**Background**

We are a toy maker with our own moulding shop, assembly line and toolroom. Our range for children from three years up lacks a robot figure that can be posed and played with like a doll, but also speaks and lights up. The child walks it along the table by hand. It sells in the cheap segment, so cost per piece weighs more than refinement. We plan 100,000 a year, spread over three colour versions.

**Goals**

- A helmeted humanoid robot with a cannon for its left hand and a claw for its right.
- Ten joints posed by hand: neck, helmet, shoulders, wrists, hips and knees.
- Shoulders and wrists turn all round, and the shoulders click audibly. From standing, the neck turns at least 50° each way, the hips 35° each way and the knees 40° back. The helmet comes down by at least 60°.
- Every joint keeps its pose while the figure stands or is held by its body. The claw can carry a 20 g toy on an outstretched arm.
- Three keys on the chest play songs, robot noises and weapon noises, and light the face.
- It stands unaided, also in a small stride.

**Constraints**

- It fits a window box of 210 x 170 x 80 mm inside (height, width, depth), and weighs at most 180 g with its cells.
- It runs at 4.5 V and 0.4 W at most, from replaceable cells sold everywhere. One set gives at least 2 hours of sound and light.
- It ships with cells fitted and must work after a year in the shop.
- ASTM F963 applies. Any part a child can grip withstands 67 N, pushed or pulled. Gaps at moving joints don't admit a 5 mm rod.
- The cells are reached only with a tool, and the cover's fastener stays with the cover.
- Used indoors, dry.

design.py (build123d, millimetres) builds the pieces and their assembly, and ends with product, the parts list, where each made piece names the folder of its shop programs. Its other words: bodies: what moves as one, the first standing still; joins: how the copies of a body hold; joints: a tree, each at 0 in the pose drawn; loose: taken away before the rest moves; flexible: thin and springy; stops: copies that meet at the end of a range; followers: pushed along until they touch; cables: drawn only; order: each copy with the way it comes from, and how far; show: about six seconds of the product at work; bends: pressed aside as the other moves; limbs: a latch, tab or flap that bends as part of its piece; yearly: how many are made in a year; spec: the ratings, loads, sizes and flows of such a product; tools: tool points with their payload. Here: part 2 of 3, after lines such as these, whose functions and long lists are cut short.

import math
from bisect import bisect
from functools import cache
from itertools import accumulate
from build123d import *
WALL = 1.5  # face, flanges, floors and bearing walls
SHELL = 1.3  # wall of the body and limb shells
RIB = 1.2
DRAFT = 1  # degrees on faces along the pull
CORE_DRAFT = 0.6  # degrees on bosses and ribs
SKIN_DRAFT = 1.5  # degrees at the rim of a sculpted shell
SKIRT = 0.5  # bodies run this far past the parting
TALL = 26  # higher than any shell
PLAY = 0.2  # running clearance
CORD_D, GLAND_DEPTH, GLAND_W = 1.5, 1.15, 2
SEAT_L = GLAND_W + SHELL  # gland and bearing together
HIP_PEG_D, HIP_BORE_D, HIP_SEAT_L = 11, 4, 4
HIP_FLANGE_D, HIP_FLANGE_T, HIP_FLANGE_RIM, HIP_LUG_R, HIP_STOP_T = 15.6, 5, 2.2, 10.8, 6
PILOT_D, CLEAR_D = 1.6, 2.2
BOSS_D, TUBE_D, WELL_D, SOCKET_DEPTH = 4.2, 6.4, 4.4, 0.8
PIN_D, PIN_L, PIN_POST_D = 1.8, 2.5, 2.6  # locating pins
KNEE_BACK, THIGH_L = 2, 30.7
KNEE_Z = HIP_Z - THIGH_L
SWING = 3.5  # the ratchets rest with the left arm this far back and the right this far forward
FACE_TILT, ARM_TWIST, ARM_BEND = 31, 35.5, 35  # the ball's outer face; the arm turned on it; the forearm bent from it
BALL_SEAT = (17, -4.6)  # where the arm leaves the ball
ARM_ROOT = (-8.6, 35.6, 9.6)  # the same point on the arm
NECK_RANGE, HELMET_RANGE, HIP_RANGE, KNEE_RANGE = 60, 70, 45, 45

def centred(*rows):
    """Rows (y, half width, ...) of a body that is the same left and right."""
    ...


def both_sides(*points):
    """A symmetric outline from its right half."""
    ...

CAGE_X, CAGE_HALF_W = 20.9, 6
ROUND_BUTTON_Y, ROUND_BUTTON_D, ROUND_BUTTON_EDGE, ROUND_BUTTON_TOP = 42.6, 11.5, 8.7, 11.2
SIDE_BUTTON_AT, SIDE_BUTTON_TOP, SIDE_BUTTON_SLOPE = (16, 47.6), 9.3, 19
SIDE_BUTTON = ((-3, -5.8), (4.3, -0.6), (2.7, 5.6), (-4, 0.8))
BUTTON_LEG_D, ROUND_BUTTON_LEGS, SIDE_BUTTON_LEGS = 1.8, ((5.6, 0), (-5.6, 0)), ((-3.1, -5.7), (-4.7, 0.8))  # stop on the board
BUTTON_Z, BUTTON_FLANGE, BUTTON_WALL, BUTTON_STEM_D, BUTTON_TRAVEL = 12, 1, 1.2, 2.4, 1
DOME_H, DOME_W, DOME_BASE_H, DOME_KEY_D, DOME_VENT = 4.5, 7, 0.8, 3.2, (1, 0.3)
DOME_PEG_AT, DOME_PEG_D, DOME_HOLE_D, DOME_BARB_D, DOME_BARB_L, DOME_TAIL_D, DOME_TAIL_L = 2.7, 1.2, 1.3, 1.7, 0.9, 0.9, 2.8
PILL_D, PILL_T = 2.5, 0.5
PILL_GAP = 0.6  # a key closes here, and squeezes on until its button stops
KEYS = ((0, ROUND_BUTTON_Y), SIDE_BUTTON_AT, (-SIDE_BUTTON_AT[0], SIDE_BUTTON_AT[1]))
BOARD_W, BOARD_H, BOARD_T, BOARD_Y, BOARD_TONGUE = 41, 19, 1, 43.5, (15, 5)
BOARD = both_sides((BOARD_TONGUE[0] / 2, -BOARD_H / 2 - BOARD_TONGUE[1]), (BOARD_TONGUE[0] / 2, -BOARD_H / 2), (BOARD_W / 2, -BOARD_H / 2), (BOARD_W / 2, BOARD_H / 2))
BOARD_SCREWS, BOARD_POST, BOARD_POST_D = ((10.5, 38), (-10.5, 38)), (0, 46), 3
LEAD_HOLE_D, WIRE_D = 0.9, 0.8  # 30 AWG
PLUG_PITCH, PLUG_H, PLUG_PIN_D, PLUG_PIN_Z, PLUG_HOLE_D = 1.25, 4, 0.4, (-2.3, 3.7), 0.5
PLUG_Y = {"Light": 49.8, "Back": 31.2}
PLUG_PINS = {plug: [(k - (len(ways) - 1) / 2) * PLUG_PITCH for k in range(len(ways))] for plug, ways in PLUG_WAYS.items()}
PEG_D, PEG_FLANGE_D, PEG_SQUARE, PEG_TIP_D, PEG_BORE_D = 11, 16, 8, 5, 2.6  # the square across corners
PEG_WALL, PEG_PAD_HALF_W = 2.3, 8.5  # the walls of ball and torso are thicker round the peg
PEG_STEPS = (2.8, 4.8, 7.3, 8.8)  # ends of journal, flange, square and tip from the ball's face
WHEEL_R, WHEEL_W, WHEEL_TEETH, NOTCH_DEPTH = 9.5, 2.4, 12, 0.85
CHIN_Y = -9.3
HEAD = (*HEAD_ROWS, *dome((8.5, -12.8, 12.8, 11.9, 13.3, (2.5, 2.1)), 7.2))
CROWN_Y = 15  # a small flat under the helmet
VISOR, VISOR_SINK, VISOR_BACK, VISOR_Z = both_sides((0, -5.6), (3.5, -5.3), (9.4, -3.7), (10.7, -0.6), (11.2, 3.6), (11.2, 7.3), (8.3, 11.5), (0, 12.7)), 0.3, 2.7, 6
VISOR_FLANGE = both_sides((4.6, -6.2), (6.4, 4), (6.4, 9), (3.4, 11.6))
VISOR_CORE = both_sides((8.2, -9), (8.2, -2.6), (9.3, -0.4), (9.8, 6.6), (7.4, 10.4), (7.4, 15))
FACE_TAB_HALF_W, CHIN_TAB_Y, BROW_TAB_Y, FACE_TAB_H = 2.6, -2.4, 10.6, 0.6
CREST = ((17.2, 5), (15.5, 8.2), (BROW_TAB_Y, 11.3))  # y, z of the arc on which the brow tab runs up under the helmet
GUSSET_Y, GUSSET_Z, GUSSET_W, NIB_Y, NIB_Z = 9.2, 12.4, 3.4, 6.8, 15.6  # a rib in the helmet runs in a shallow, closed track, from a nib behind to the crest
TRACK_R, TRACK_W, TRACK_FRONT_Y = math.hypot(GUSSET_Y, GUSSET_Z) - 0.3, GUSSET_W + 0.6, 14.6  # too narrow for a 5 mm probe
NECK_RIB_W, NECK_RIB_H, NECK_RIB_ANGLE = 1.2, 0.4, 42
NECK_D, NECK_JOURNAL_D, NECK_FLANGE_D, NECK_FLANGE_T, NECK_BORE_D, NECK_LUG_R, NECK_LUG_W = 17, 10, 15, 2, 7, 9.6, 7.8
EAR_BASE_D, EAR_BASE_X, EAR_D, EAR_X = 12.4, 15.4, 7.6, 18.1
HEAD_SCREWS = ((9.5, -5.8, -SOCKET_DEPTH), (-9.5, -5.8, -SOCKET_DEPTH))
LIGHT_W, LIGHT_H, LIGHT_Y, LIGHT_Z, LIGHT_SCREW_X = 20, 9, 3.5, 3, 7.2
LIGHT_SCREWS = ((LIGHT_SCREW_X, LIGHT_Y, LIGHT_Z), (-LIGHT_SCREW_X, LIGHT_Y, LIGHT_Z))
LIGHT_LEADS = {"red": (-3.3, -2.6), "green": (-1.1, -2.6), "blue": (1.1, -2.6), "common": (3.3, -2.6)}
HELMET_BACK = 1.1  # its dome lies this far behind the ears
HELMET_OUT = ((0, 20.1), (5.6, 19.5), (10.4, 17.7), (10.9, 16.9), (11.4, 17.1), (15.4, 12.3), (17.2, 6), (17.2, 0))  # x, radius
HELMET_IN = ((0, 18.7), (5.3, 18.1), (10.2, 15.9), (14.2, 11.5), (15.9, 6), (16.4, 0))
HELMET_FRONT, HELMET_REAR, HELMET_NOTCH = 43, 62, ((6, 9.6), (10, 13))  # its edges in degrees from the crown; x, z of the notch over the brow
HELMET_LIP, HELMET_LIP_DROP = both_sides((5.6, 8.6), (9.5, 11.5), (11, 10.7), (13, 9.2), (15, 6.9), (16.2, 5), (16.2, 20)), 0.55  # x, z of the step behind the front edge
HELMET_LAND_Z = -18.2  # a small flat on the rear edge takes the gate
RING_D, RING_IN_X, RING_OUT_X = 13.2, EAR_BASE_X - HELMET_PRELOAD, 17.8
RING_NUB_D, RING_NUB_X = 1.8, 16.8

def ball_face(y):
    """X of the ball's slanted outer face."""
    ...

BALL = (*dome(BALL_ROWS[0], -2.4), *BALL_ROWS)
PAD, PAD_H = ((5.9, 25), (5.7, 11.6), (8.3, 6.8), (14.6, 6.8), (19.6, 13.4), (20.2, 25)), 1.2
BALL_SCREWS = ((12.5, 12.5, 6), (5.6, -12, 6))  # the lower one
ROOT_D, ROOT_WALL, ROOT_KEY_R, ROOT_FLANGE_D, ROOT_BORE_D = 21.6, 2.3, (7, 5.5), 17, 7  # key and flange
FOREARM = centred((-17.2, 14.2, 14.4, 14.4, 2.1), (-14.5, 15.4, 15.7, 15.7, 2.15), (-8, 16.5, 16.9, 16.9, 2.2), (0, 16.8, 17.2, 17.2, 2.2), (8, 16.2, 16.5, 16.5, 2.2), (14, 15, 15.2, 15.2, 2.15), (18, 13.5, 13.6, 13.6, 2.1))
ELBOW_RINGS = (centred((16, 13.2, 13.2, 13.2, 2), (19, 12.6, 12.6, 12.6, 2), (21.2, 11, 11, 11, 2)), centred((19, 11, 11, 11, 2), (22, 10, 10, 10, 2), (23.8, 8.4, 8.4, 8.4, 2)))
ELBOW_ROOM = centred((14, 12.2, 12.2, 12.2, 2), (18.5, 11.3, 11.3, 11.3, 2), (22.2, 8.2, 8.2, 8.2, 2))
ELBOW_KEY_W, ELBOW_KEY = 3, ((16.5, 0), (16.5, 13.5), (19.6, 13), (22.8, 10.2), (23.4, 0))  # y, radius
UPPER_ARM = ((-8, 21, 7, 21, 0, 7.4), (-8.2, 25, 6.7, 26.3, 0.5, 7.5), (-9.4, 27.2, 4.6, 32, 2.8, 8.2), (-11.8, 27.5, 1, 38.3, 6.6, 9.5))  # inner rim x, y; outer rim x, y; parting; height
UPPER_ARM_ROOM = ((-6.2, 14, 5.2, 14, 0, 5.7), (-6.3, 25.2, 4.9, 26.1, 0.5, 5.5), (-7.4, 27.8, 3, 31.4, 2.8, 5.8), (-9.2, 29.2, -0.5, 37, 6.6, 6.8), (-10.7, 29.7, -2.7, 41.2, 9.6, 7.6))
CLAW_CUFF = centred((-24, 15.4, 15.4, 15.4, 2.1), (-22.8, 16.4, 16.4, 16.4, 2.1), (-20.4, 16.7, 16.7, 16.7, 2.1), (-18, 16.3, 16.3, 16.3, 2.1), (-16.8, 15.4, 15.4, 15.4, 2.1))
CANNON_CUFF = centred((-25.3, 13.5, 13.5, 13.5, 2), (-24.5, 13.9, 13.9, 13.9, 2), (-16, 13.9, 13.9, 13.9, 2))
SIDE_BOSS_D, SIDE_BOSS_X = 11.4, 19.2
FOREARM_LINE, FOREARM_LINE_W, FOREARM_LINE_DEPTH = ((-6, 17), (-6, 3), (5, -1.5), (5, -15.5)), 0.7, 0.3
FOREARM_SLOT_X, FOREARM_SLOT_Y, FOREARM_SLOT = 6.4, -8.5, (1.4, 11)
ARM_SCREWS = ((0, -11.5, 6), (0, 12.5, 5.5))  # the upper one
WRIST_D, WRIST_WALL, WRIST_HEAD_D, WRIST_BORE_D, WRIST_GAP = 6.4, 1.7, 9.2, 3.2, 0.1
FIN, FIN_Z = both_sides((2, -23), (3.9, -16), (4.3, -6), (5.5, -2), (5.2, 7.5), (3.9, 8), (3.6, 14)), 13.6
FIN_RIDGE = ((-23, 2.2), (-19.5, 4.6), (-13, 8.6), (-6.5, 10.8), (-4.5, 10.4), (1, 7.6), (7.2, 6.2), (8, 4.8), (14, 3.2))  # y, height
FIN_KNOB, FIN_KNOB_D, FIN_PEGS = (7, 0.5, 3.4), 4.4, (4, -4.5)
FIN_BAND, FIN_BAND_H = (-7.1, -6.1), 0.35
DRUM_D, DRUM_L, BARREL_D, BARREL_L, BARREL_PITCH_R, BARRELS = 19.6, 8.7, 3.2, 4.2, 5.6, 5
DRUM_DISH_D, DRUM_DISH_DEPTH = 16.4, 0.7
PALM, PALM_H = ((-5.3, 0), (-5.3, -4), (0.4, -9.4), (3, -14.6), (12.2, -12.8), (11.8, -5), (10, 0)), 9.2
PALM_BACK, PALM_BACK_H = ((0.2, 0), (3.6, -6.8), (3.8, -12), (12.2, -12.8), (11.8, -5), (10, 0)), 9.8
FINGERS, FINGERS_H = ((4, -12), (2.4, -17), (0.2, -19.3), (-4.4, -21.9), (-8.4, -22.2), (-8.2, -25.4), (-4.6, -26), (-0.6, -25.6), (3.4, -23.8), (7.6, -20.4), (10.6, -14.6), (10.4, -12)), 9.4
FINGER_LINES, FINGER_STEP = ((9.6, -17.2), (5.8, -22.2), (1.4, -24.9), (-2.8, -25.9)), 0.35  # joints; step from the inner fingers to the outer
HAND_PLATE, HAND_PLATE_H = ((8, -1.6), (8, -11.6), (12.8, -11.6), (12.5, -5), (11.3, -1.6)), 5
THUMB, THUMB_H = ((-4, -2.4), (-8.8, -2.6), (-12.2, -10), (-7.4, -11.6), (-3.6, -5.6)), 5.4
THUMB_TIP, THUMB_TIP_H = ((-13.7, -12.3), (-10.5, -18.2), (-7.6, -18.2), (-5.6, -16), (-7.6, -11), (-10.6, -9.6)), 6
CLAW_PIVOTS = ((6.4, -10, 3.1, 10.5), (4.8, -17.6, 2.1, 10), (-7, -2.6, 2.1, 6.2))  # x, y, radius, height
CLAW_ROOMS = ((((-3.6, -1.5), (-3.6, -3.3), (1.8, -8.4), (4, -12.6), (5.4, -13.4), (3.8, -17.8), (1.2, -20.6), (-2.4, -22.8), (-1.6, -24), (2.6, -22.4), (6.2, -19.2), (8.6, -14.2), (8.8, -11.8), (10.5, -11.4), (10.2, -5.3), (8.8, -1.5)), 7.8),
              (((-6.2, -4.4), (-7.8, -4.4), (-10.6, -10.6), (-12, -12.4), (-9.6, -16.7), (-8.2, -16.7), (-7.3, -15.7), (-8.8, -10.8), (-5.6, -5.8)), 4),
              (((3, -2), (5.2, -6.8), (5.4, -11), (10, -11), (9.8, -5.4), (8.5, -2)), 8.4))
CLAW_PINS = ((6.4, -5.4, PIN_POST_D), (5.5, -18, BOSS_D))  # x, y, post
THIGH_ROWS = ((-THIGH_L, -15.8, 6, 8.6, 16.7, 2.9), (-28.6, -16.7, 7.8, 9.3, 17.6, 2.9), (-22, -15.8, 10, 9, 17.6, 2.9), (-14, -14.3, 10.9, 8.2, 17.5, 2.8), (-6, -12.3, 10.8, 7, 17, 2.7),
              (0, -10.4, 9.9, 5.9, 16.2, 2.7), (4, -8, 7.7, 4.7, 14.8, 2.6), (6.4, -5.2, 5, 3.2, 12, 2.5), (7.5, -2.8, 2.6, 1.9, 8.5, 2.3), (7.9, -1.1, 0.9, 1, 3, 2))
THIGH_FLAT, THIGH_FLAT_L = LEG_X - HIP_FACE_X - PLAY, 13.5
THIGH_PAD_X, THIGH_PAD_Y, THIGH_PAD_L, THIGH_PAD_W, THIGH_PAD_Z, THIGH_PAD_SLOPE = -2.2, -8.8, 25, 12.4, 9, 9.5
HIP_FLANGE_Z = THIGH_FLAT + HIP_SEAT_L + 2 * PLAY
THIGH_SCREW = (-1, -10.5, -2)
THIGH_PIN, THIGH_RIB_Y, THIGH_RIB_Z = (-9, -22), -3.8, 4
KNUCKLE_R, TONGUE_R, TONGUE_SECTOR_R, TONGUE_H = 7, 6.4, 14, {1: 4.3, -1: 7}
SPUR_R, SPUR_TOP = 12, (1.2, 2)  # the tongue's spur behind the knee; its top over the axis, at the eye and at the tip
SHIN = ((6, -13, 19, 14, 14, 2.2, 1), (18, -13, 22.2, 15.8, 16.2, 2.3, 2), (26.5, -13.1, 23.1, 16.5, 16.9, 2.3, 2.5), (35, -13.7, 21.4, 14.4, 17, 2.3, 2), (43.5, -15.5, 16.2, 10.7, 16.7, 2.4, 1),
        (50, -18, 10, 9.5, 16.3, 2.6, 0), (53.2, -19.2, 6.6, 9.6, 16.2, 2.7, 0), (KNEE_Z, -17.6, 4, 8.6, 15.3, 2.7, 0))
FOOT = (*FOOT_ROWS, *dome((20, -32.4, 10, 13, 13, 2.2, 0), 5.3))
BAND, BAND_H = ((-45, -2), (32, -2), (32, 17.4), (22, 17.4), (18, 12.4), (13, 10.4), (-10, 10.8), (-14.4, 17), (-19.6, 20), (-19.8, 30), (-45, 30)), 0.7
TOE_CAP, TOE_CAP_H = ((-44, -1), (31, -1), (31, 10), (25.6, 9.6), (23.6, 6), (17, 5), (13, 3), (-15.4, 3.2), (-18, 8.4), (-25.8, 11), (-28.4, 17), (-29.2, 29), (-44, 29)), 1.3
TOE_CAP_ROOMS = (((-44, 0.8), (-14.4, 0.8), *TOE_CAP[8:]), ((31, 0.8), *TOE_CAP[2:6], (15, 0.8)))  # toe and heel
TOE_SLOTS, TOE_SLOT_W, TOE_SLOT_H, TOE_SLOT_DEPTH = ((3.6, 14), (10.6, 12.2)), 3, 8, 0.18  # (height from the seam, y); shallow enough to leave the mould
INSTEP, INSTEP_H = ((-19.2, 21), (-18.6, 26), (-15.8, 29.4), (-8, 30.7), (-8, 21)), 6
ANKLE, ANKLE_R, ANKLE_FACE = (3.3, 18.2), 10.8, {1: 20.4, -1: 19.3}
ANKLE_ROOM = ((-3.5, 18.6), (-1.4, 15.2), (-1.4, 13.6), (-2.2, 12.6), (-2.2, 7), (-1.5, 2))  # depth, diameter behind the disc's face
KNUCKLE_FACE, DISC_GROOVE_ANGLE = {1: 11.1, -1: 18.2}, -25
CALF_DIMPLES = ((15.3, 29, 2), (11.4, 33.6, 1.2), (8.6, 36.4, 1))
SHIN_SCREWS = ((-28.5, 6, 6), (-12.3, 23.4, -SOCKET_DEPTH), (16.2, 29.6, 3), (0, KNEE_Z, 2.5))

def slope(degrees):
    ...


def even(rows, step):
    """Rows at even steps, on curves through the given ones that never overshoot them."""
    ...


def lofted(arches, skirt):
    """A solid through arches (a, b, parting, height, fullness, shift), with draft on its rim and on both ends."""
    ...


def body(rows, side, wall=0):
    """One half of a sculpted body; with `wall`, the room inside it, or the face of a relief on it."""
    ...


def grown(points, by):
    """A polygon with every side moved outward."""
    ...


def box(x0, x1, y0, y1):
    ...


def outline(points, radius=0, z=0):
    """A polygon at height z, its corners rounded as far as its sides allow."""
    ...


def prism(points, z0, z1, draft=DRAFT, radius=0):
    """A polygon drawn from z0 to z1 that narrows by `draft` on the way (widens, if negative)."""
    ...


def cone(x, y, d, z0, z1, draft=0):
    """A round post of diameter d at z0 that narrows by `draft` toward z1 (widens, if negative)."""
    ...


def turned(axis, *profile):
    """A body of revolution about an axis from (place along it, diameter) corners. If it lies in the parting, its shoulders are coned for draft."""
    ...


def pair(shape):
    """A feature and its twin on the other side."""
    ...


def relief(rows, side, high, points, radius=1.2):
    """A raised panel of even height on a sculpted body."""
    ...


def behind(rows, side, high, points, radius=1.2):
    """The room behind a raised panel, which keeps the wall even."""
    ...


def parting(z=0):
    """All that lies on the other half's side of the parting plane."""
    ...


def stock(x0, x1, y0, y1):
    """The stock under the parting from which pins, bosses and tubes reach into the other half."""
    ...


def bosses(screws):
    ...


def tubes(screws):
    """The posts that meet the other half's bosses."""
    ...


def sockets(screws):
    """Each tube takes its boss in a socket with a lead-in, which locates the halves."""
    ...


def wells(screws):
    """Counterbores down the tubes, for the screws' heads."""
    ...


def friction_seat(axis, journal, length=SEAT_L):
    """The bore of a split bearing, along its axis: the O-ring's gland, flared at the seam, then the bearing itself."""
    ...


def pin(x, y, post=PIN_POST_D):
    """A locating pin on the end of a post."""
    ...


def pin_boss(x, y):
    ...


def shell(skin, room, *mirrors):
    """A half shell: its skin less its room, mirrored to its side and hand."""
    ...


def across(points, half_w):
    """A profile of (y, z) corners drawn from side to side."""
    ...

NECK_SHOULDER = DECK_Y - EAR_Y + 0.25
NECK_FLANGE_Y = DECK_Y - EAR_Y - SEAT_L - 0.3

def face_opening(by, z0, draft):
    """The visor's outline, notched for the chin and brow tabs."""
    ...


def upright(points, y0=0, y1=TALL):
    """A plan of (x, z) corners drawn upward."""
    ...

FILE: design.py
def crest_band(by=0):
    return prism(box(-FACE_TAB_HALF_W + 0.1 - by, FACE_TAB_HALF_W - 0.1 + by, BROW_TAB_Y + 0.1, TALL), -1, TALL, CORE_DRAFT)


def crest():
    """The brow tab and its run over the forehead."""
    with BuildPart() as tab:
        with BuildSketch(Plane.YZ):
            with BuildLine():
                ThreePointArc(*CREST)
                Polyline(CREST[-1], (CREST[-1][0], -SKIRT), (CREST[0][0], -SKIRT), CREST[0])
            make_face()
        extrude(amount=FACE_TAB_HALF_W + 1, both=True)
        add(crest_band(), mode=Mode.INTERSECT)
    return tab.part


def crest_stop():
    """The room behind the crest, whose slope meets the helmet's gusset when the helmet is down."""
    turn = math.radians(HELMET_RANGE)
    foot, top = ((y, (y * math.sin(turn) - GUSSET_Z) / math.cos(turn)) for y in (TRACK_FRONT_Y, CREST[0][0] - 0.8))
    return across(((foot[0] - 0.1, -2), foot, top, (top[0] + 3, top[1]), (top[0] + 3.2, -2)), FACE_TAB_HALF_W + 1) & crest_band(0.03)


def crown_track(wall=0):
    """The gusset's track down the back of the head."""
    band = prism(box(-TRACK_W / 2 - wall, TRACK_W / 2 + wall, GUSSET_Y + 0.1 - wall, TALL), -1, TALL, -CORE_DRAFT)
    return band - turned(Axis.X, (-TALL, 2 * (TRACK_R - wall)), (TALL, 2 * (TRACK_R - wall)))


def over_crown(by=0):
    return prism(box(-20, 20, CROWN_Y - by, TALL), -1, TALL, -DRAFT)


@cache
def head_skin(side):
    with BuildPart() as skin:
        add(body(HEAD, side))
        add(over_crown(), mode=Mode.SUBTRACT)
        if side > 0:
            add(relief(HEAD, side, FACE_TAB_H, both_sides((FACE_TAB_HALF_W + 0.6, CHIN_Y - 1), (FACE_TAB_HALF_W - 0.1, CHIN_TAB_Y - 0.1)), 0.3))
            add(crest())
            add(face_opening(0, 3, -CORE_DRAFT), mode=Mode.SUBTRACT)
            add(prism(box(-NECK_LUG_W / 2, NECK_LUG_W / 2, NECK_FLANGE_Y - NECK_FLANGE_T + 0.1, NECK_FLANGE_Y - 0.1), 5, NECK_LUG_R, CORE_DRAFT, 0.4))
            rib = both_sides((NECK_RIB_W, NECK_D / 2 - NECK_RIB_H), (NECK_RIB_W / 2, NECK_D / 2 + NECK_RIB_H))
            add(pair(upright(rib, NECK_SHOULDER + 0.4, CHIN_Y - 0.2).rotate(Axis.Y, NECK_RIB_ANGLE)))
        else:
            add(prism(box(-TRACK_W / 2, TRACK_W / 2, NIB_Y, GUSSET_Y + 0.3), GUSSET_Z - 3, NIB_Z, CORE_DRAFT))  # the raised helmet's stop
            add(crown_track(), mode=Mode.SUBTRACT)
        end = NECK_FLANGE_Y - NECK_FLANGE_T
        add(turned(Axis.Y, (end, NECK_FLANGE_D - 1.6), (end + 0.8, NECK_FLANGE_D), (NECK_FLANGE_Y, NECK_FLANGE_D), (NECK_FLANGE_Y, NECK_JOURNAL_D), (NECK_SHOULDER, NECK_JOURNAL_D),
                   (NECK_SHOULDER, NECK_D), (CHIN_Y + 1, NECK_D)))
        add(pair(turned(Axis.X, (12, EAR_BASE_D), (EAR_BASE_X, EAR_BASE_D), (EAR_BASE_X, EAR_D - PLAY), (EAR_X - 0.4, EAR_D - PLAY), (EAR_X, EAR_D - 1.2))))
        add(stock(-13.5, 13.5, -9.4, -2))
        if side < 0:
            add(wells(HEAD_SCREWS), mode=Mode.SUBTRACT)
    return skin.part


@cache
def head_room(side):
    """The inside of a head half, with the bosses of the light board."""
    with BuildPart() as room:
        add(body(HEAD, side, WALL if side > 0 else SHELL))
        add(over_crown(WALL), mode=Mode.SUBTRACT)
        if side < 0:
            add(crown_track(SHELL), mode=Mode.SUBTRACT)
        add(turned(Axis.Y, (NECK_FLANGE_Y - NECK_FLANGE_T - 1, NECK_BORE_D), (NECK_SHOULDER + WALL, NECK_BORE_D), (NECK_SHOULDER + WALL, NECK_D - 2 * WALL), (CHIN_Y + 3, NECK_D - 2 * WALL)))
        add(pair(turned(Axis.X, (10.5, EAR_BASE_D - 2 * WALL), (EAR_BASE_X - WALL, EAR_BASE_D - 2 * WALL), (EAR_BASE_X - WALL, EAR_D - 2 * WALL), (EAR_X - WALL, EAR_D - 2 * WALL))))
        add(parting())
        if side > 0:
            add(crest_stop())
            add([post - face_opening(0.25, -2, CORE_DRAFT) for post in bosses(HEAD_SCREWS)], mode=Mode.SUBTRACT)
        else:
            add(tubes(HEAD_SCREWS), mode=Mode.SUBTRACT)
            add(sockets(HEAD_SCREWS))
            add(bosses(LIGHT_SCREWS), mode=Mode.SUBTRACT)
    return room.part


def make_head_front():
    return shell(head_skin(1), head_room(1))


def make_head_back():
    return shell(head_skin(-1), head_room(-1), Plane.XY)


@cache
def visor_skin():
    with BuildPart() as skin:
        add(body(HEAD, 1, VISOR_SINK) & face_opening(-0.03, VISOR_Z - 1, CORE_DRAFT))
        add(body(HEAD, 1, WALL + 0.05) & prism(VISOR_FLANGE, VISOR_Z - 1, TALL, CORE_DRAFT, 1))
    return skin.part


@cache
def visor_room():
    with BuildPart() as room:
        add(body(HEAD, 1, VISOR_BACK) & prism(VISOR_CORE, VISOR_Z - 1, TALL, CORE_DRAFT))
        add(parting(VISOR_Z))
    return room.part


def make_visor():
    return shell(visor_skin(), visor_room())


def helmet_dome(corners, arcs):
    """A dome about the axis behind the ears, from the right half of its profile; `arcs` lists the corners that lie midway along an arc."""
    with BuildPart() as dome_:
        with BuildSketch(Plane.XY.offset(-HELMET_BACK)):
            with BuildLine():
                for way in (1, -1):
                    points = [(way * x, -r) for x, r in corners]
                    for k in range(1, len(points)):
                        if k in arcs:
                            ThreePointArc(*points[k - 1:k + 2])
                        elif k - 1 not in arcs:
                            Line(points[k - 1], points[k])
                Line((corners[-1][0], 0), (-corners[-1][0], 0))
            make_face()
        revolve(axis=Axis((0, 0, -HELMET_BACK), (1, 0, 0)))
    return dome_.part


def helmet_fan(reach=60):
    """The sector between the helmet's front and rear edges."""
    front, rear = math.radians(HELMET_FRONT), math.radians(HELMET_REAR)
    return across(((0, 0), (reach * math.cos(front), reach * math.sin(front)), (reach, 0), (reach * math.cos(rear), -reach * math.sin(rear))), 50)


def helmet_gap():
    """The drafted room between the two rings."""
    return prism(both_sides((RING_IN_X + 30 * slope(CORE_DRAFT), -30), (RING_IN_X - 30 * slope(CORE_DRAFT), 30)), -50, 50, 0)


@cache
def helmet_skin():
    with BuildPart() as skin:
        cap = helmet_dome(HELMET_OUT, (1, 5))
        add(cap & helmet_fan())
        add(upright(HELMET_LIP) - cap.moved(Pos(0, -HELMET_LIP_DROP)), mode=Mode.SUBTRACT)
        add(pair(turned(Axis((0, 0, -RING_D / 2 - 0.2), (1, 0, 0)), (RING_IN_X - 1, RING_NUB_D), (RING_NUB_X - 0.3, RING_NUB_D), (RING_NUB_X, RING_NUB_D - 0.6))))
        add(pair(turned(Axis.X, (RING_IN_X - 1, RING_D), (RING_OUT_X - 0.6, RING_D), (RING_OUT_X, RING_D - 1.6))))
        add(turned(Axis.X, (-20, EAR_D), (20, EAR_D)), mode=Mode.SUBTRACT)
        add(parting(HELMET_LAND_Z), mode=Mode.SUBTRACT)
        add(upright(both_sides(*HELMET_NOTCH, (HELMET_NOTCH[1][0], 20))), mode=Mode.SUBTRACT)
    return skin.part


@cache
def helmet_room():
    with BuildPart() as room:
        add(helmet_dome(HELMET_IN, (1, 3)))
        add(pair(turned(Axis.X, (RING_IN_X - 2, RING_D + 0.4), (RING_IN_X + 1, RING_D + 0.4))))
        add(helmet_gap(), mode=Mode.INTERSECT)
        add(prism(box(-GUSSET_W / 2, GUSSET_W / 2, GUSSET_Z, TALL), 0, 12, -CORE_DRAFT).moved(Location((0, GUSSET_Y, 0), (-90, 0, 0))), mode=Mode.SUBTRACT)
    return room.part


def make_helmet():
    return shell(helmet_skin(), helmet_room())


# ---------------------------------------------------------------- shoulder balls and arms

BALL_FACE = Location((*BALL_SEAT, 0), (0, 0, -FACE_TILT))  # X points out of the face
ARM_FACE = Location(ARM_ROOT, (0, 0, -ARM_BEND))
ARM_ON_BALL = BALL_FACE * Rot(-ARM_TWIST, 0, 0) * ARM_FACE.inverse()
ROOT_GAP = 0.15


def root_key(twist, x0, x1):
    """The six-sided neck of the arm, with a corner on the parting of the arm and one on that of the ball."""
    corners = [(0, ROOT_KEY_R[0]), (twist, ROOT_KEY_R[0]), (twist / 2 + math.copysign(90, twist), ROOT_KEY_R[1])]
    points = [(x0, r * math.cos(math.radians(a + half)), r * math.sin(math.radians(a + half))) for half in (0, 180) for a, r in corners]
    return Solid.extrude(Face(Wire.make_polygon(points)), (x1 - x0, 0, 0))


def square(diagonal, x0, x1):
    r = diagonal / 2
    return Solid.extrude(Face(Wire.make_polygon([(x0, r, 0), (x0, 0, r), (x0, -r, 0), (x0, 0, -r)])), (x1 - x0, 0, 0))


@cache
def ball_skin(side):
    journal, flange, flats, tip = PEG_STEPS
    with BuildPart() as skin:
        add(body(BALL, 1))
        add(relief(BALL, 1, PAD_H, PAD, 5))
        add(turned(Axis.X, (-tip, PEG_TIP_D - 0.6), (-tip + 0.3, PEG_TIP_D), (-flange, PEG_TIP_D), (-flange, PEG_FLANGE_D), (-journal, PEG_FLANGE_D), (-journal, PEG_D), (1, PEG_D)))
        add(square(PEG_SQUARE, -flats, 0.3 - flange))
        if side < 0:
            add(stock(1, 17, -17, 17))
            add(wells(BALL_SCREWS), mode=Mode.SUBTRACT)
    return skin.part


@cache
def ball_room(side):
    """The inside of a ball half."""
    with BuildPart() as room:
        add([body(BALL, 1, SHELL), behind(BALL, 1, PAD_H, PAD, 4)])
        add(prism(box(-ROOT_WALL, 5, -TALL, ROOT_D / 2), -1, TALL, -CORE_DRAFT).moved(BALL_FACE), mode=Mode.SUBTRACT)  # seat of the arm's flange
        add(prism(box(0, PEG_WALL, -TALL, PEG_PAD_HALF_W), -1, TALL, -SKIN_DRAFT), mode=Mode.SUBTRACT)  # carries the peg, and bears on the torso under it
        x, y, end = BALL_SCREWS[1]
        web = prism(box(1, ball_face(y), y - RIB, y + RIB), end + 1 if side > 0 else -1, TALL, -CORE_DRAFT)  # ties the lower screw's post to both walls
        add(web - cone(x, y, BOSS_D - 1, -2, TALL + 1), mode=Mode.SUBTRACT)
        add(parting())
        add(root_key(-side * ARM_TWIST, -ROOT_WALL - 1, 1).moved(BALL_FACE))
        add(turned(Axis.X, (-PEG_STEPS[3] - 1, PEG_BORE_D), (-PEG_STEPS[0], PEG_BORE_D), (-2, PEG_D - 2 * PEG_WALL), (4, PEG_D - 2 * PEG_WALL)))
        add(bosses(BALL_SCREWS) if side > 0 else tubes(BALL_SCREWS), mode=Mode.SUBTRACT)
        if side < 0:
            add(sockets(BALL_SCREWS))
    return room.part


def make_left_shoulder_front():
    return shell(ball_skin(1), ball_room(1))


def make_left_shoulder_back():
    return shell(ball_skin(-1), ball_room(-1), Plane.XY)


def make_right_shoulder_front():
    return shell(ball_skin(1), ball_room(1), Plane.YZ)


def make_right_shoulder_back():
    return shell(ball_skin(-1), ball_room(-1), Plane.XY, Plane.YZ)


def root_row(depth, d):
    """The round section of the upper arm, `depth` from the ball's face."""
    a, b = ((ARM_FACE * Pos(depth, way * d / 2)).position for way in (-1, 1))
    return (a.X, a.Y, b.X, b.Y, ARM_ROOT[2], d / 2)


def upper_arm(rows, side):
    return lofted([(ax, ay, bx, by, side * mid, high, 2, 0) for ax, ay, bx, by, mid, high in even(rows, 1.6)], 1.5)


def arm_parting(side):
    """The other half's side of the arm's parting, which climbs with the upper arm."""
    lines = [(-45, -60, 45, -60, 0), (-45, 22.6, 45, 22.6, 0)]
    rows = even((*UPPER_ARM, root_row(ROOT_GAP, ROOT_D)), 2.5)
    for ax, ay, bx, by, mid, _ in [r for r in rows if r[1] > 24.4]:
        way = Vector(bx - ax, by - ay).normalized()
        lines.append((ax - 1.5 * way.X, ay - 1.5 * way.Y, bx + 4 * way.X, by + 4 * way.Y, mid))
    lines.append(root_row(-6, ROOT_D + 3)[:5])
    return Solid.make_loft([Wire.make_polygon([(ax, ay, side * mid), (bx, by, side * mid), (bx, by, -30), (ax, ay, -30)]) for ax, ay, bx, by, mid in lines], ruled=True)


def arm_face(side):
    return Location((*ARM_ROOT[:2], side * ARM_ROOT[2]), (0, 0, -ARM_BEND))

@cache
def arm_blank(side):
    """What both arms share: forearm, elbow rings, side bosses, upper arm and its keyed root."""
    flange = -ROOT_WALL - 0.15
    with BuildPart() as skin:
        add(body(FOREARM, side))
        for ring in ELBOW_RINGS:
            add(body(ring, side))
        add([across(ELBOW_KEY, ELBOW_KEY_W / 2).rotate(Axis.Y, turn) for turn in (-90, 0, 90)])
        add(pair(turned(Axis.X, (14, SIDE_BOSS_D + 0.6), (SIDE_BOSS_X - 0.3, SIDE_BOSS_D), (SIDE_BOSS_X, SIDE_BOSS_D - 0.6), (SIDE_BOSS_X, SIDE_BOSS_D - 1.6), (SIDE_BOSS_X - 0.2, SIDE_BOSS_D - 2.2))))
        add(upper_arm((*UPPER_ARM, root_row(ROOT_GAP, ROOT_D)), side))
        add(root_key(side * ARM_TWIST, flange, 1).moved(arm_face(side)))
        add(turned(Axis.X, (flange - WALL, ROOT_FLANGE_D), (flange, ROOT_FLANGE_D)).moved(arm_face(side)))
    return skin.part


@cache
def arm_skin(side, cannon):
    with BuildPart() as skin:
        add(arm_blank(side))
        add(body(CANNON_CUFF if cannon else CLAW_CUFF, side))
        if side < 0:
            add(stock(-5, 5, -16, 17))
            add(wells(ARM_SCREWS), mode=Mode.SUBTRACT)
        elif cannon:
            slot = box(FOREARM_SLOT_X - FOREARM_SLOT[0] / 2, FOREARM_SLOT_X + FOREARM_SLOT[0] / 2, FOREARM_SLOT_Y - FOREARM_SLOT[1] / 2, FOREARM_SLOT_Y + FOREARM_SLOT[1] / 2)
            add(pair(prism(slot, 10, TALL, 0, 0.6) - body(FOREARM, side, FOREARM_LINE_DEPTH)), mode=Mode.SUBTRACT)
            add(prism(grown(FIN, 0.1), FIN_Z, TALL, -DRAFT), mode=Mode.SUBTRACT)  # bed of the fin
            add(pair(fin_knob(0.1).moved(Pos(0, 0, FIN_Z))), mode=Mode.SUBTRACT)
            add([cone(0, y, PIN_D + PLAY, FIN_Z - 3, FIN_Z) for y in FIN_PEGS], mode=Mode.SUBTRACT)
        else:
            line = (*FOREARM_LINE, *((x + FOREARM_LINE_W, y + FOREARM_LINE_W * 0.7) for x, y in FOREARM_LINE[::-1]))
            add(prism(line, 10, TALL, 0) - body(FOREARM, side, FOREARM_LINE_DEPTH), mode=Mode.SUBTRACT)
    return skin.part


@cache
def arm_room(side, cannon):
    """The inside of an arm half."""
    cuff = CANNON_CUFF if cannon else CLAW_CUFF
    end, inner = cuff[0][0], cuff[1][2] - SHELL
    neck = min(inner, FOREARM[0][2] - 1) - 0.2
    with BuildPart() as room:
        add(body(FOREARM, side, SHELL))
        add(body(centred((end + WRIST_WALL, inner, inner, inner, 2), (-18.5, inner, inner, inner, 2)), side))
        add(body(centred((-20, neck, neck, neck, 2), (-12, neck + 0.2, neck + 0.2, neck + 0.2, 2)), side))
        add(body(ELBOW_ROOM, side))
        add(pair(turned(Axis.X, (12, SIDE_BOSS_D - 2.6), (SIDE_BOSS_X - WALL - 0.2, SIDE_BOSS_D - 3))))
        add(upper_arm(UPPER_ARM_ROOM, side))
        if cannon and side > 0:
            add(prism(grown(FIN, WALL), FIN_Z - WALL, TALL, -DRAFT), mode=Mode.SUBTRACT)
            add(prism(box(-FIN_KNOB[0] - 1.2, FIN_KNOB[0] + 1.2, FIN_KNOB[1] - 3.4, FIN_KNOB[1] + 3.4), FIN_Z - WALL, TALL, -DRAFT), mode=Mode.SUBTRACT)
        add(turned(Axis.X, (-5, ROOT_BORE_D), (2.4, ROOT_BORE_D)).moved(arm_face(side)))
        add(prism(box(-WRIST_HEAD_D / 2 - 0.6, WRIST_HEAD_D / 2 + 0.6, end + 1, end + SEAT_L), -1, TALL, -CORE_DRAFT), mode=Mode.SUBTRACT)
        add(arm_parting(side))
        add(friction_seat(Axis((0, end, 0), (0, 1, 0)), WRIST_D))
        add(bosses(ARM_SCREWS) if side > 0 else tubes(ARM_SCREWS), mode=Mode.SUBTRACT)
        if side < 0:
            add(sockets(ARM_SCREWS))
    return room.part


def make_cannon_arm_front():
    return shell(arm_skin(1, True), arm_room(1, True))


def make_cannon_arm_back():
    return shell(arm_skin(-1, True), arm_room(-1, True), Plane.XY)


def make_claw_arm_front():
    return shell(arm_skin(1, False), arm_room(1, False), Plane.YZ)


def make_claw_arm_back():
    return shell(arm_skin(-1, False), arm_room(-1, False), Plane.XY, Plane.YZ)


def fin_knob(by=0):
    """The pivot-like knob on the fin's flank; with `by`, its bed in the forearm."""
    x, y, z = FIN_KNOB
    foot = prism(grown(box(3, x, y - FIN_KNOB_D / 2, y + FIN_KNOB_D / 2), by), 0, TALL if by else z, 0)
    return foot if by else foot + turned(Axis((0, y, z), (1, 0, 0)), (3, FIN_KNOB_D), (x - 0.6, FIN_KNOB_D), (x, FIN_KNOB_D - 1.6))


def fin_ridge(by=0):
    """The fin's outline from the side, with bevelled flanks."""
    top = [(y, z - by) for y, z in FIN_RIDGE]
    roof = Solid.extrude(Face(Wire.make_polygon([(x, -30, z) for x, z in both_sides((8 - by, -1), (5.6 - by, 4.6), (1.9 - by, 11.4))])), (0, 60, 0))
    return across(((top[0][0] - 1, -1), (top[0][0] - 1, top[0][1] - 0.7), *top[1:-1], (top[-1][0] + 1, top[-1][1] - 0.3), (top[-1][0] + 1, -1)), 10) & roof


@cache
def fin_skin():
    with BuildPart() as skin:
        add(prism(FIN, 0, 12, 3))
        add(fin_ridge() + (fin_ridge(-FIN_BAND_H) & prism(box(-10, 10, *FIN_BAND), 0, TALL)), mode=Mode.INTERSECT)
        add(pair(fin_knob()))
        add(stock(-3, 3, -8, 8).moved(Pos(0, 0, SKIRT / 2)))
    return skin.part


@cache
def fin_room():
    """The fin is cored from below, round its two pegs."""
    with BuildPart() as room:
        add(prism(both_sides((1.2, -19), (2.4, -15.6), (2.8, -5.8), (3.9, -1.8), (3.6, 6), (2.3, 6.6), (2.1, 12.4)), -1, 12, 3))
        add(fin_ridge(SHELL), mode=Mode.INTERSECT)
        add(parting())
        add([turned(Axis((0, y, 0), (0, 0, 1)), (-PIN_L, PIN_D - 0.6), (-PIN_L + 0.3, PIN_D), (0, PIN_D), (12, PIN_D + 0.3)) for y in FIN_PEGS], mode=Mode.SUBTRACT)
    return room.part


def make_fin():
    return shell(fin_skin(), fin_room())


def wrist_peg(axis, root):
    """The mushroom-headed peg of a hand, from the cuff's end."""
    head = SEAT_L + PLAY
    return turned(axis, (root, WRIST_HEAD_D + 0.6), (-WRIST_GAP, WRIST_HEAD_D + 0.2), (-WRIST_GAP, WRIST_D), (head, WRIST_D), (head, WRIST_HEAD_D), (head + WALL - 0.7, WRIST_HEAD_D), (head + WALL, WRIST_HEAD_D - 1.8))


def make_cannon():
    """The drum is pulled along its barrels, on Z."""
    face = DRUM_DISH_DEPTH - DRUM_L
    with BuildPart() as cannon:
        add(turned(Axis.Z, (face, DRUM_DISH_D - 0.6), (-DRUM_L, DRUM_DISH_D), (-DRUM_L, DRUM_D - 1.2), (0.5 - DRUM_L, DRUM_D - 0.3), (-WRIST_GAP, DRUM_D)))
        add(cone(0, 0, DRUM_D - 2 * WALL, 0, face + WALL, DRAFT), mode=Mode.SUBTRACT)
        add(wrist_peg(Axis.Z, face + 1))
        add(cone(0, 0, WRIST_BORE_D + 0.4, 6, face + WALL, DRAFT), mode=Mode.SUBTRACT)
        with Locations((0, 0, -DRUM_L)):
            with PolarLocations(BARREL_PITCH_R, BARRELS, 90):
                add(turned(Axis.Z, (-BARREL_L, BARREL_D - 1), (-BARREL_L + 0.5, BARREL_D - 0.2), (DRUM_DISH_DEPTH + 0.5, BARREL_D)))
    return cannon.part


def bevelled(points, high, radius=0.6):
    """A drafted block of the claw with a bevel round its face."""
    sections = ((-SKIRT, 0), (high - 0.6, -(high - 0.1) * slope(DRAFT)), (high, -0.6 - (high - 0.1) * slope(DRAFT)))
    return Solid.make_loft([outline(grown(points, by), radius, z) for z, by in sections], ruled=True)


@cache
def claw_skin():
    with BuildPart() as skin:
        add(bevelled(FINGERS, FINGERS_H / 2))
        add(bevelled(grown(FINGERS, -FINGER_STEP), FINGERS_H))
        add([cone(x, y, 1, TALL, -1, -DRAFT) for x, y in FINGER_LINES], mode=Mode.SUBTRACT)  # joints of the fingers
        add(bevelled(PALM, PALM_H))
        add(bevelled(grown(PALM_BACK, 0.1), PALM_BACK_H))
        add(bevelled(HAND_PLATE, HAND_PLATE_H))
        add(bevelled(THUMB, THUMB_H))
        add(bevelled(THUMB_TIP, THUMB_TIP_H))
        for x, y, r, high in CLAW_PIVOTS:
            add(turned(Axis((x, y, 0), (0, 0, 1)), (-SKIRT, 2 * r + 0.3), (high - 0.3, 2 * r), (high, 2 * r - 0.6), (high, 1.3 * r), (high - 0.3, 1.1 * r), (high, 0.7 * r)))
        add(prism(box(-20, 20, -WRIST_GAP, 5), -1, TALL, -CORE_DRAFT), mode=Mode.SUBTRACT)
        add(wrist_peg(Axis.Y, -1))
        add(stock(2, 10, -21, -3))
    return skin.part


@cache
def claw_room(side):
    """The inside of a claw half."""
    with BuildPart() as room:
        for points, high in CLAW_ROOMS:
            add(prism(points, -1, high, CORE_DRAFT))
        add(turned(Axis.Y, (-2.5, WRIST_BORE_D), (6, WRIST_BORE_D)))
        add(parting())
        add([pin(x, y, post=post) if side > 0 else pin_boss(x, y) for x, y, post in CLAW_PINS], mode=Mode.SUBTRACT)
    return room.part


def make_claw_front():
    return shell(claw_skin(), claw_room(1), Plane.YZ)


def make_claw_back():
    return shell(claw_skin(), claw_room(-1), Plane.XY, Plane.YZ)


# ---------------------------------------------------------------- legs

KNEE = (KNEE_BACK, -THIGH_L)  # on the thigh


def tongue(centre, by, z0, z1, draft):
    """The thigh's tongue: an eye, and a sector that closes the knee's gap in front."""
    half = TONGUE_R - 0.5 + by
    sector = prism(box(-TALL, 0, -half, half), z0, z1, draft) & cone(0, 0, 2 * (TONGUE_SECTOR_R + by), z0, z1, draft)
    return (sector + cone(0, 0, 2 * (TONGUE_R + by), z0, z1, draft)).moved(Pos(*centre))


def spur(by, z1):
    """The sector behind the knee, which dips into the shin and meets its stop rib."""
    wedge = ((0, 0), (SPUR_R * slope(KNEE_RANGE), -SPUR_R), (SPUR_R + 2, -SPUR_R), (SPUR_R + 2, SPUR_TOP[1]), (TONGUE_R - 3, SPUR_TOP[0]))
    return (prism(grown(wedge, by), -SKIRT, z1) & cone(0, 0, 2 * (SPUR_R + by), -SKIRT, z1, DRAFT)).moved(Pos(*KNEE))


def under_flange(r):
    """The height of the hip flange's underside, which is coned for the slides."""
    return HIP_FLANGE_Z + (r - HIP_PEG_D / 2) * slope(DRAFT)


def hip_peg():
    """The hollow peg, its flange, whose cone leads the O-ring on, and the lug that ends the hip's travel."""
    under, end = HIP_FLANGE_Z, HIP_FLANGE_Z + HIP_FLANGE_T
    root = ((THIGH_FLAT - 1, HIP_PEG_D + 0.4), (THIGH_FLAT, HIP_PEG_D + 0.4), (THIGH_FLAT + PLAY, HIP_PEG_D), (under, HIP_PEG_D))
    rim, tip = under_flange(HIP_FLANGE_D / 2), under_flange(HIP_LUG_R)
    flank = 2 * HIP_LUG_R / slope(HIP_RANGE)
    with BuildPart() as peg:
        add(turned(Axis.Z, (under, HIP_PEG_D), (tip, 2 * HIP_LUG_R), (end - 0.5, 2 * HIP_LUG_R - 0.1), (end, 2 * HIP_LUG_R - 1.1)))
        add(prism(((0, 0), (flank, 2 * HIP_LUG_R), (-flank, 2 * HIP_LUG_R)), under - 0.5, end + 1, CORE_DRAFT), mode=Mode.INTERSECT)
        add(turned(Axis.Z, *root, (rim, HIP_FLANGE_D), (under + HIP_FLANGE_RIM, HIP_FLANGE_D - 0.1), (end, HIP_PEG_D + 1)))
        add(turned(Axis.Z, (THIGH_FLAT, HIP_BORE_D - 0.1), (under, HIP_BORE_D), (end + 0.5, HIP_PEG_D - 1.4)), mode=Mode.SUBTRACT)
    return peg.part


def thigh_pad(by, z0, drop):
    """The oval pad on the thigh's outer side, whose face slopes in toward the hip."""
    pad = prism(grown(box(-THIGH_PAD_W / 2, THIGH_PAD_W / 2, -THIGH_PAD_L / 2, THIGH_PAD_L / 2), by), z0, z0 + 14, 4, 6).moved(Pos(THIGH_PAD_X, THIGH_PAD_Y))
    return pad.split(Plane((0, THIGH_PAD_Y, THIGH_PAD_Z - drop), z_dir=(0, slope(THIGH_PAD_SLOPE), 1)), Keep.BOTTOM)


def hip_clearance(by=0):
    """The flat that lies against the pelvis, coned a little for the slides that form the peg, and the step under it."""
    z = THIGH_FLAT - by
    step = across(((TALL, z - 0.4), (0.4 - THIGH_FLAT_L - 0.4 * by, z - 0.4), (-THIGH_FLAT_L - 0.4 * by - 9 * slope(43), z + 9), (TALL, z + 9)), TALL)
    return step - turned(Axis.Z, (z - 0.5, HIP_PEG_D + 1 / slope(DRAFT)), (z, HIP_PEG_D))


def hip_ribs():
    """A cross under the peg, which leads its load to the walls and the screw's post."""
    x, y, _ = THIGH_SCREW
    return [prism(points, THIGH_RIB_Z, TALL, -CORE_DRAFT) for points in (box(-TALL, TALL, THIGH_RIB_Y - RIB / 2, THIGH_RIB_Y + RIB / 2), box(x - RIB / 2, x + RIB / 2, y + WELL_D / 2 + 0.5, TALL))]


@cache
def thigh_skin(side):
    with BuildPart() as skin:
        add(body(THIGH_ROWS, side))
        if side > 0:
            add(thigh_pad(0.5, 1, 0))
            add(thigh_pad(-1.2, 4, -1) - thigh_pad(0, 3, 0.5), mode=Mode.SUBTRACT)
        else:
            add(hip_clearance(), mode=Mode.SUBTRACT)
            add(hip_peg())
        add(cone(*KNEE, 2 * (KNUCKLE_R + PLAY), TONGUE_H[side], TALL, -CORE_DRAFT), mode=Mode.SUBTRACT)
        add([tongue(KNEE, 0, -SKIRT, TONGUE_H[side], DRAFT), spur(0, TONGUE_H[side] - PLAY)])
        add(stock(-12, 4, -25, 4))
        add(cone(*KNEE, TUBE_D + 2 * PLAY, -1, TALL, -CORE_DRAFT), mode=Mode.SUBTRACT)
        if side < 0:
            add(wells([THIGH_SCREW]), mode=Mode.SUBTRACT)
    return skin.part


@cache
def thigh_room(side):
    """The inside of a thigh half."""
    with BuildPart() as room:
        add(body(THIGH_ROWS, side, SHELL))
        if side > 0:
            add(thigh_pad(-1.2, 1, SHELL + 0.5))
        else:
            add(hip_clearance(WALL), mode=Mode.SUBTRACT)
        add(cone(*KNEE, 2 * (KNUCKLE_R + PLAY + WALL), TONGUE_H[side] - WALL, TALL, -CORE_DRAFT), mode=Mode.SUBTRACT)
        add([tongue(KNEE, -WALL, -SKIRT, TONGUE_H[side] - WALL, DRAFT), spur(-WALL, TONGUE_H[side] - WALL)])
        add(cone(*KNEE, 2 * TONGUE_R - 1.4, -1, TALL, -CORE_DRAFT), mode=Mode.SUBTRACT)
        add(cone(*KNEE, TUBE_D + 2 * GLAND_DEPTH, -1, GLAND_W / 2))  # half of the knee ring's gland
        add(parting())
        if side > 0:
            add(bosses([THIGH_SCREW]) + [pin(*THIGH_PIN)], mode=Mode.SUBTRACT)
        else:
            add(tubes([THIGH_SCREW]) + [pin_boss(*THIGH_PIN)] + hip_ribs(), mode=Mode.SUBTRACT)
            add(sockets([THIGH_SCREW]))
    return room.part


def make_left_thigh_outer():
    return shell(thigh_skin(1), thigh_room(1))


def make_left_thigh_inner():
    return shell(thigh_skin(-1), thigh_room(-1), Plane.XY)


def make_right_thigh_outer():
    return shell(thigh_skin(1), thigh_room(1), Plane.XY)


def make_right_thigh_inner():
    return shell(thigh_skin(-1), thigh_room(-1))


def disc(centre, r, z0, face, bevel):
    """A knee or ankle disc: bevelled rim, flat ring, and a dome in a dish."""
    with BuildPart() as part:
        with BuildSketch(Plane.XZ):
            with BuildLine():
                Polyline((0, face - 0.1), (0, z0), (r, z0), (r - (face - bevel - z0) * slope(DRAFT), face - bevel), (0.76 * r, face), (0.52 * r, face), (0.48 * r, face - 1), (0.4 * r, face - 1))
                TangentArc((0, face - 0.1), (0.4 * r, face - 1), tangent=(1, 0))
            make_face()
        revolve(axis=Axis.Z)
    return part.part.moved(Pos(*centre))


def disc_groove(centre, r, face, bevel):
    """The line across an outer disc."""
    top = ((0.45 * r, face - 0.4), (0.74 * r, face - 0.4), (r - 0.3, face - bevel - 0.1), (r + 0.1, face - bevel - 0.1), (r + 0.1, face + 1), (0.45 * r, face + 1))
    return [across(top, 0.35).rotate(Axis.Z, DISC_GROOVE_ANGLE + turn).moved(Pos(*centre)) for turn in (90, -90)]


@cache
def shin_skin(side):
    knee = (0, KNEE_Z)
    with BuildPart() as skin:
        slots = [Solid.make_box(12, TOE_SLOT_H, TOE_SLOT_W, Plane((-41, y - TOE_SLOT_H / 2, z - TOE_SLOT_W / 2))) - body(FOOT, side, TOE_SLOT_DEPTH - TOE_CAP_H) for z, y in TOE_SLOTS]
        add(relief(FOOT, side, TOE_CAP_H, TOE_CAP, 2).cut(*slots))
        add(relief(FOOT, side, BAND_H, BAND, 3))
        add(body(FOOT, side))
        add(body(SHIN, side))
        add(prism(INSTEP, -SKIRT, INSTEP_H, 4, 1.5))
        add(cone(*knee, TUBE_D + 1, -SKIRT, TONGUE_H[side]))  # stock for the pivot
        add(disc(ANKLE, ANKLE_R, 8, ANKLE_FACE[side], 3))
        add(disc(knee, KNUCKLE_R, TONGUE_H[side] - 1, KNUCKLE_FACE[side], 1))
        add(stock(-33, 21, 2, KNEE_Z + 5))
        if side > 0:
            add(disc_groove(ANKLE, ANKLE_R, ANKLE_FACE[side], 3) + disc_groove(knee, KNUCKLE_R, KNUCKLE_FACE[side], 1), mode=Mode.SUBTRACT)
            add([cone(x, y, 2 * r, 8, TALL) - body(SHIN, side, 0.3) for x, y, r in CALF_DIMPLES], mode=Mode.SUBTRACT)
        else:
            add(wells(SHIN_SCREWS), mode=Mode.SUBTRACT)
    return skin.part


@cache
def shin_room(side):
    """The inside of a lower leg's half."""
    knee = (0, KNEE_Z)
    with BuildPart() as room:
        add(body(FOOT, side, SHELL))
        add(behind(FOOT, side, BAND_H, [(x, max(y, 0.2)) for x, y in BAND], 3))
        for cap in TOE_CAP_ROOMS:
            add(behind(FOOT, side, TOE_CAP_H - TOE_SLOT_DEPTH, cap, 2))
        add(body(SHIN, side, SHELL))
        add(prism(grown(INSTEP, -WALL), -SKIRT, INSTEP_H - WALL, 4))
        add(turned(Axis((*ANKLE, ANKLE_FACE[side]), (0, 0, 1)), (7 - ANKLE_FACE[side], 2 * ANKLE_R - 2.7), *ANKLE_ROOM))
        add(cone(*knee, 2 * (KNUCKLE_R - WALL), -SKIRT, KNUCKLE_FACE[side] - 2.2, DRAFT))
        add(tongue(knee, 0.85, -SKIRT, TONGUE_H[side] + PLAY, DRAFT))
        add(cone(*knee, 2 * (SPUR_R + 2 * PLAY), -SKIRT, TONGUE_H[side] + PLAY, DRAFT))
        if side > 0:  # the spur's stop, braced against the front wall
            low, high = KNEE_Z - SPUR_R - 1, KNEE_Z - TONGUE_R - 1
            add(prism(box(-WALL, 0, low, high), -SKIRT, TALL, -CORE_DRAFT), mode=Mode.SUBTRACT)
            add(prism(box(-TALL, -1, (low + high - RIB) / 2, (low + high + RIB) / 2), -SKIRT, TALL, -CORE_DRAFT), mode=Mode.SUBTRACT)
        add(parting())
        add(bosses(SHIN_SCREWS) if side > 0 else tubes(SHIN_SCREWS), mode=Mode.SUBTRACT)
        if side < 0:
            add(sockets(SHIN_SCREWS))
            tip = -SHIN_SCREWS[-1][2] - SOCKET_DEPTH
            add(cone(*knee, TUBE_D + 1, tip - 0.1, tip + 0.8) - cone(*knee, TUBE_D - 0.6, tip - 0.1, tip + 0.8, -25))  # leads the pivot into its ring
    return room.part


def make_left_shin_outer():
    return shell(shin_skin(1), shin_room(1))


def make_left_shin_inner():
    return shell(shin_skin(-1), shin_room(-1), Plane.XY)


def make_right_shin_outer():
    return shell(shin_skin(1), shin_room(1), Plane.XY)


def make_right_shin_inner():
    return shell(shin_skin(-1), shin_room(-1))


# ---------------------------------------------------------------- buttons, ratchets, battery bay, sound and light

def button_legs(places):
    return [cone(x, y, BUTTON_LEG_D, BUTTON_FLANGE / 2, BUTTON_TRAVEL - DOME_H, DRAFT) for x, y in places]


def make_round_button():
    r, w = ROUND_BUTTON_D / 2, BUTTON_WALL
    lean = ROUND_BUTTON_EDGE * slope(CORE_DRAFT)
    with BuildPart() as button:
        with BuildSketch(Plane.XZ):
            with BuildLine():
                Polyline((0, ROUND_BUTTON_TOP - w), (0, ROUND_BUTTON_TOP))
                TangentArc((0, ROUND_BUTTON_TOP), (r - lean, ROUND_BUTTON_EDGE), tangent=(1, 0))
                Polyline((r - lean, ROUND_BUTTON_EDGE), (r, BUTTON_FLANGE), (r + w, BUTTON_FLANGE), (r + w, 0), (r - w, 0), (r - w - lean, ROUND_BUTTON_EDGE - w / 2))
                TangentArc((0, ROUND_BUTTON_TOP - w), (r - w - lean, ROUND_BUTTON_EDGE - w / 2), tangent=(1, 0))
            make_face()
        revolve(axis=Axis.Z)
        add(cone(0, 0, BUTTON_STEM_D, 0, ROUND_BUTTON_TOP - w / 2, -CORE_DRAFT))  # presses the dome
        add(button_legs(ROUND_BUTTON_LEGS))
    return button.part


def side_button_cap(by=0):
    """The four-sided cap, whose face follows the chest."""
    cap = prism(grown(SIDE_BUTTON, -by), -SKIRT, 12, CORE_DRAFT, 0.8)
    return cap.split(Plane((0, 0, SIDE_BUTTON_TOP - by), z_dir=(slope(SIDE_BUTTON_SLOPE), 0.08, 1)), Keep.BOTTOM)


def side_button(*mirrors):
    with BuildPart() as button:
        add(side_button_cap())
        chamfer(button.faces().sort_by(Axis.Z)[-1].edges(), 0.4)
        add(prism(grown(SIDE_BUTTON, BUTTON_WALL), 0, BUTTON_FLANGE, 0, 2) & prism(box(-8, CAGE_X - SIDE_BUTTON_AT[0] - 0.6, -8, 8), 0, BUTTON_FLANGE, 0))  # flange
        add(side_button_cap(BUTTON_WALL - 0.2), mode=Mode.SUBTRACT)
        add(parting(), mode=Mode.SUBTRACT)
        add(cone(0, 0, BUTTON_STEM_D - 0.4, 0, SIDE_BUTTON_TOP - 0.5, -CORE_DRAFT))
        add(button_legs(SIDE_BUTTON_LEGS))
        for plane in mirrors:
            mirror(about=plane, mode=Mode.REPLACE)
    return button.part


def make_left_button():
    return side_button()


def make_right_button():
    return side_button(Plane.YZ)


def dome_vent():
    """The groove that lets the air out from under a key."""
    wide, high = DOME_VENT
    return prism(box(-DOME_W / 2, DOME_W / 2, -wide / 2, wide / 2), 0, high, 0)


def make_key_dome():
    """A silicone key whose skirt buckles, moulded onto its pill. Its two barbed pegs are pulled through the board by their tails.."""
    tail = -BOARD_T - DOME_BARB_L
    with BuildPart() as key:
        with BuildSketch():
            RectangleRounded(DOME_W, DOME_W, 0.6)
        extrude(amount=DOME_BASE_H)
        add(turned(Axis.Z, (DOME_BASE_H, DOME_W - 0.8), (DOME_H - 1.7, DOME_KEY_D + 0.6), (DOME_H - 1.7, DOME_KEY_D), (DOME_H, DOME_KEY_D)))
        add(turned(Axis.Z, (0, DOME_W - 2), (DOME_BASE_H - 0.2, DOME_W - 2), (DOME_H - 2.3, DOME_KEY_D - 0.2)), mode=Mode.SUBTRACT)
        add(dome_vent(), mode=Mode.SUBTRACT)
        add(cone(0, 0, PILL_D, PILL_GAP + PILL_T, DOME_H - 2))
        with Locations((DOME_PEG_AT, DOME_PEG_AT), (-DOME_PEG_AT, -DOME_PEG_AT)):
            add(turned(Axis.Z, (tail - DOME_TAIL_L, DOME_TAIL_D), (tail, DOME_TAIL_D), (-BOARD_T - 0.2, DOME_BARB_D), (-BOARD_T, DOME_BARB_D), (-BOARD_T, DOME_PEG_D), (0, DOME_PEG_D)))
    return key.part


def make_sound_board():
    """. Its key pads face the chest, its parts and sockets the back."""
    with BuildPart() as board:
        with BuildSketch():
            add(Face(outline(BOARD, 1)))
            with Locations((0, -BOARD_Y)):
                with Locations(*BOARD_SCREWS):
                    Circle(CLEAR_D / 2, mode=Mode.SUBTRACT)
                with Locations(*[(x + s * DOME_PEG_AT, y + s * DOME_PEG_AT) for x, y in KEYS for s in (1, -1)]):
                    Circle(DOME_HOLE_D / 2, mode=Mode.SUBTRACT)
                with Locations(*[(x, PLUG_Y[plug]) for plug, pins in PLUG_PINS.items() for x in pins]):
                    Circle(PLUG_HOLE_D / 2, mode=Mode.SUBTRACT)
        extrude(amount=BOARD_T)
    return board.part

def make_light_board():
    """Carries a red, a green and a blue LED behind the visor."""
    with BuildPart() as board:
        with BuildSketch():
            RectangleRounded(LIGHT_W, LIGHT_H, 1)
            with Locations((LIGHT_SCREW_X, 0), (-LIGHT_SCREW_X, 0)):
                Circle(CLEAR_D / 2, mode=Mode.SUBTRACT)
            with Locations(*LIGHT_LEADS.values()):
                Circle(LEAD_HOLE_D / 2, mode=Mode.SUBTRACT)
        extrude(amount=BOARD_T)
    return board.part


def make_ratchet_wheel():
    """Twelve notches give clicks of 30 degrees."""
    with BuildPart() as wheel:
        with BuildSketch():
            Circle(WHEEL_R)
            with PolarLocations(WHEEL_R - NOTCH_DEPTH + 1, WHEEL_TEETH):
                RegularPolygon(1, 4, mode=Mode.SUBTRACT)
            RegularPolygon(PEG_SQUARE / 2 + 0.05, 4, rotation=SWING, mode=Mode.SUBTRACT)
        extrude(amount=WHEEL_W - 0.1)
        chamfer(wheel.faces().sort_by(Axis.Z)[-1].inner_wires()[0].edges(), 0.3)
    return wheel.part
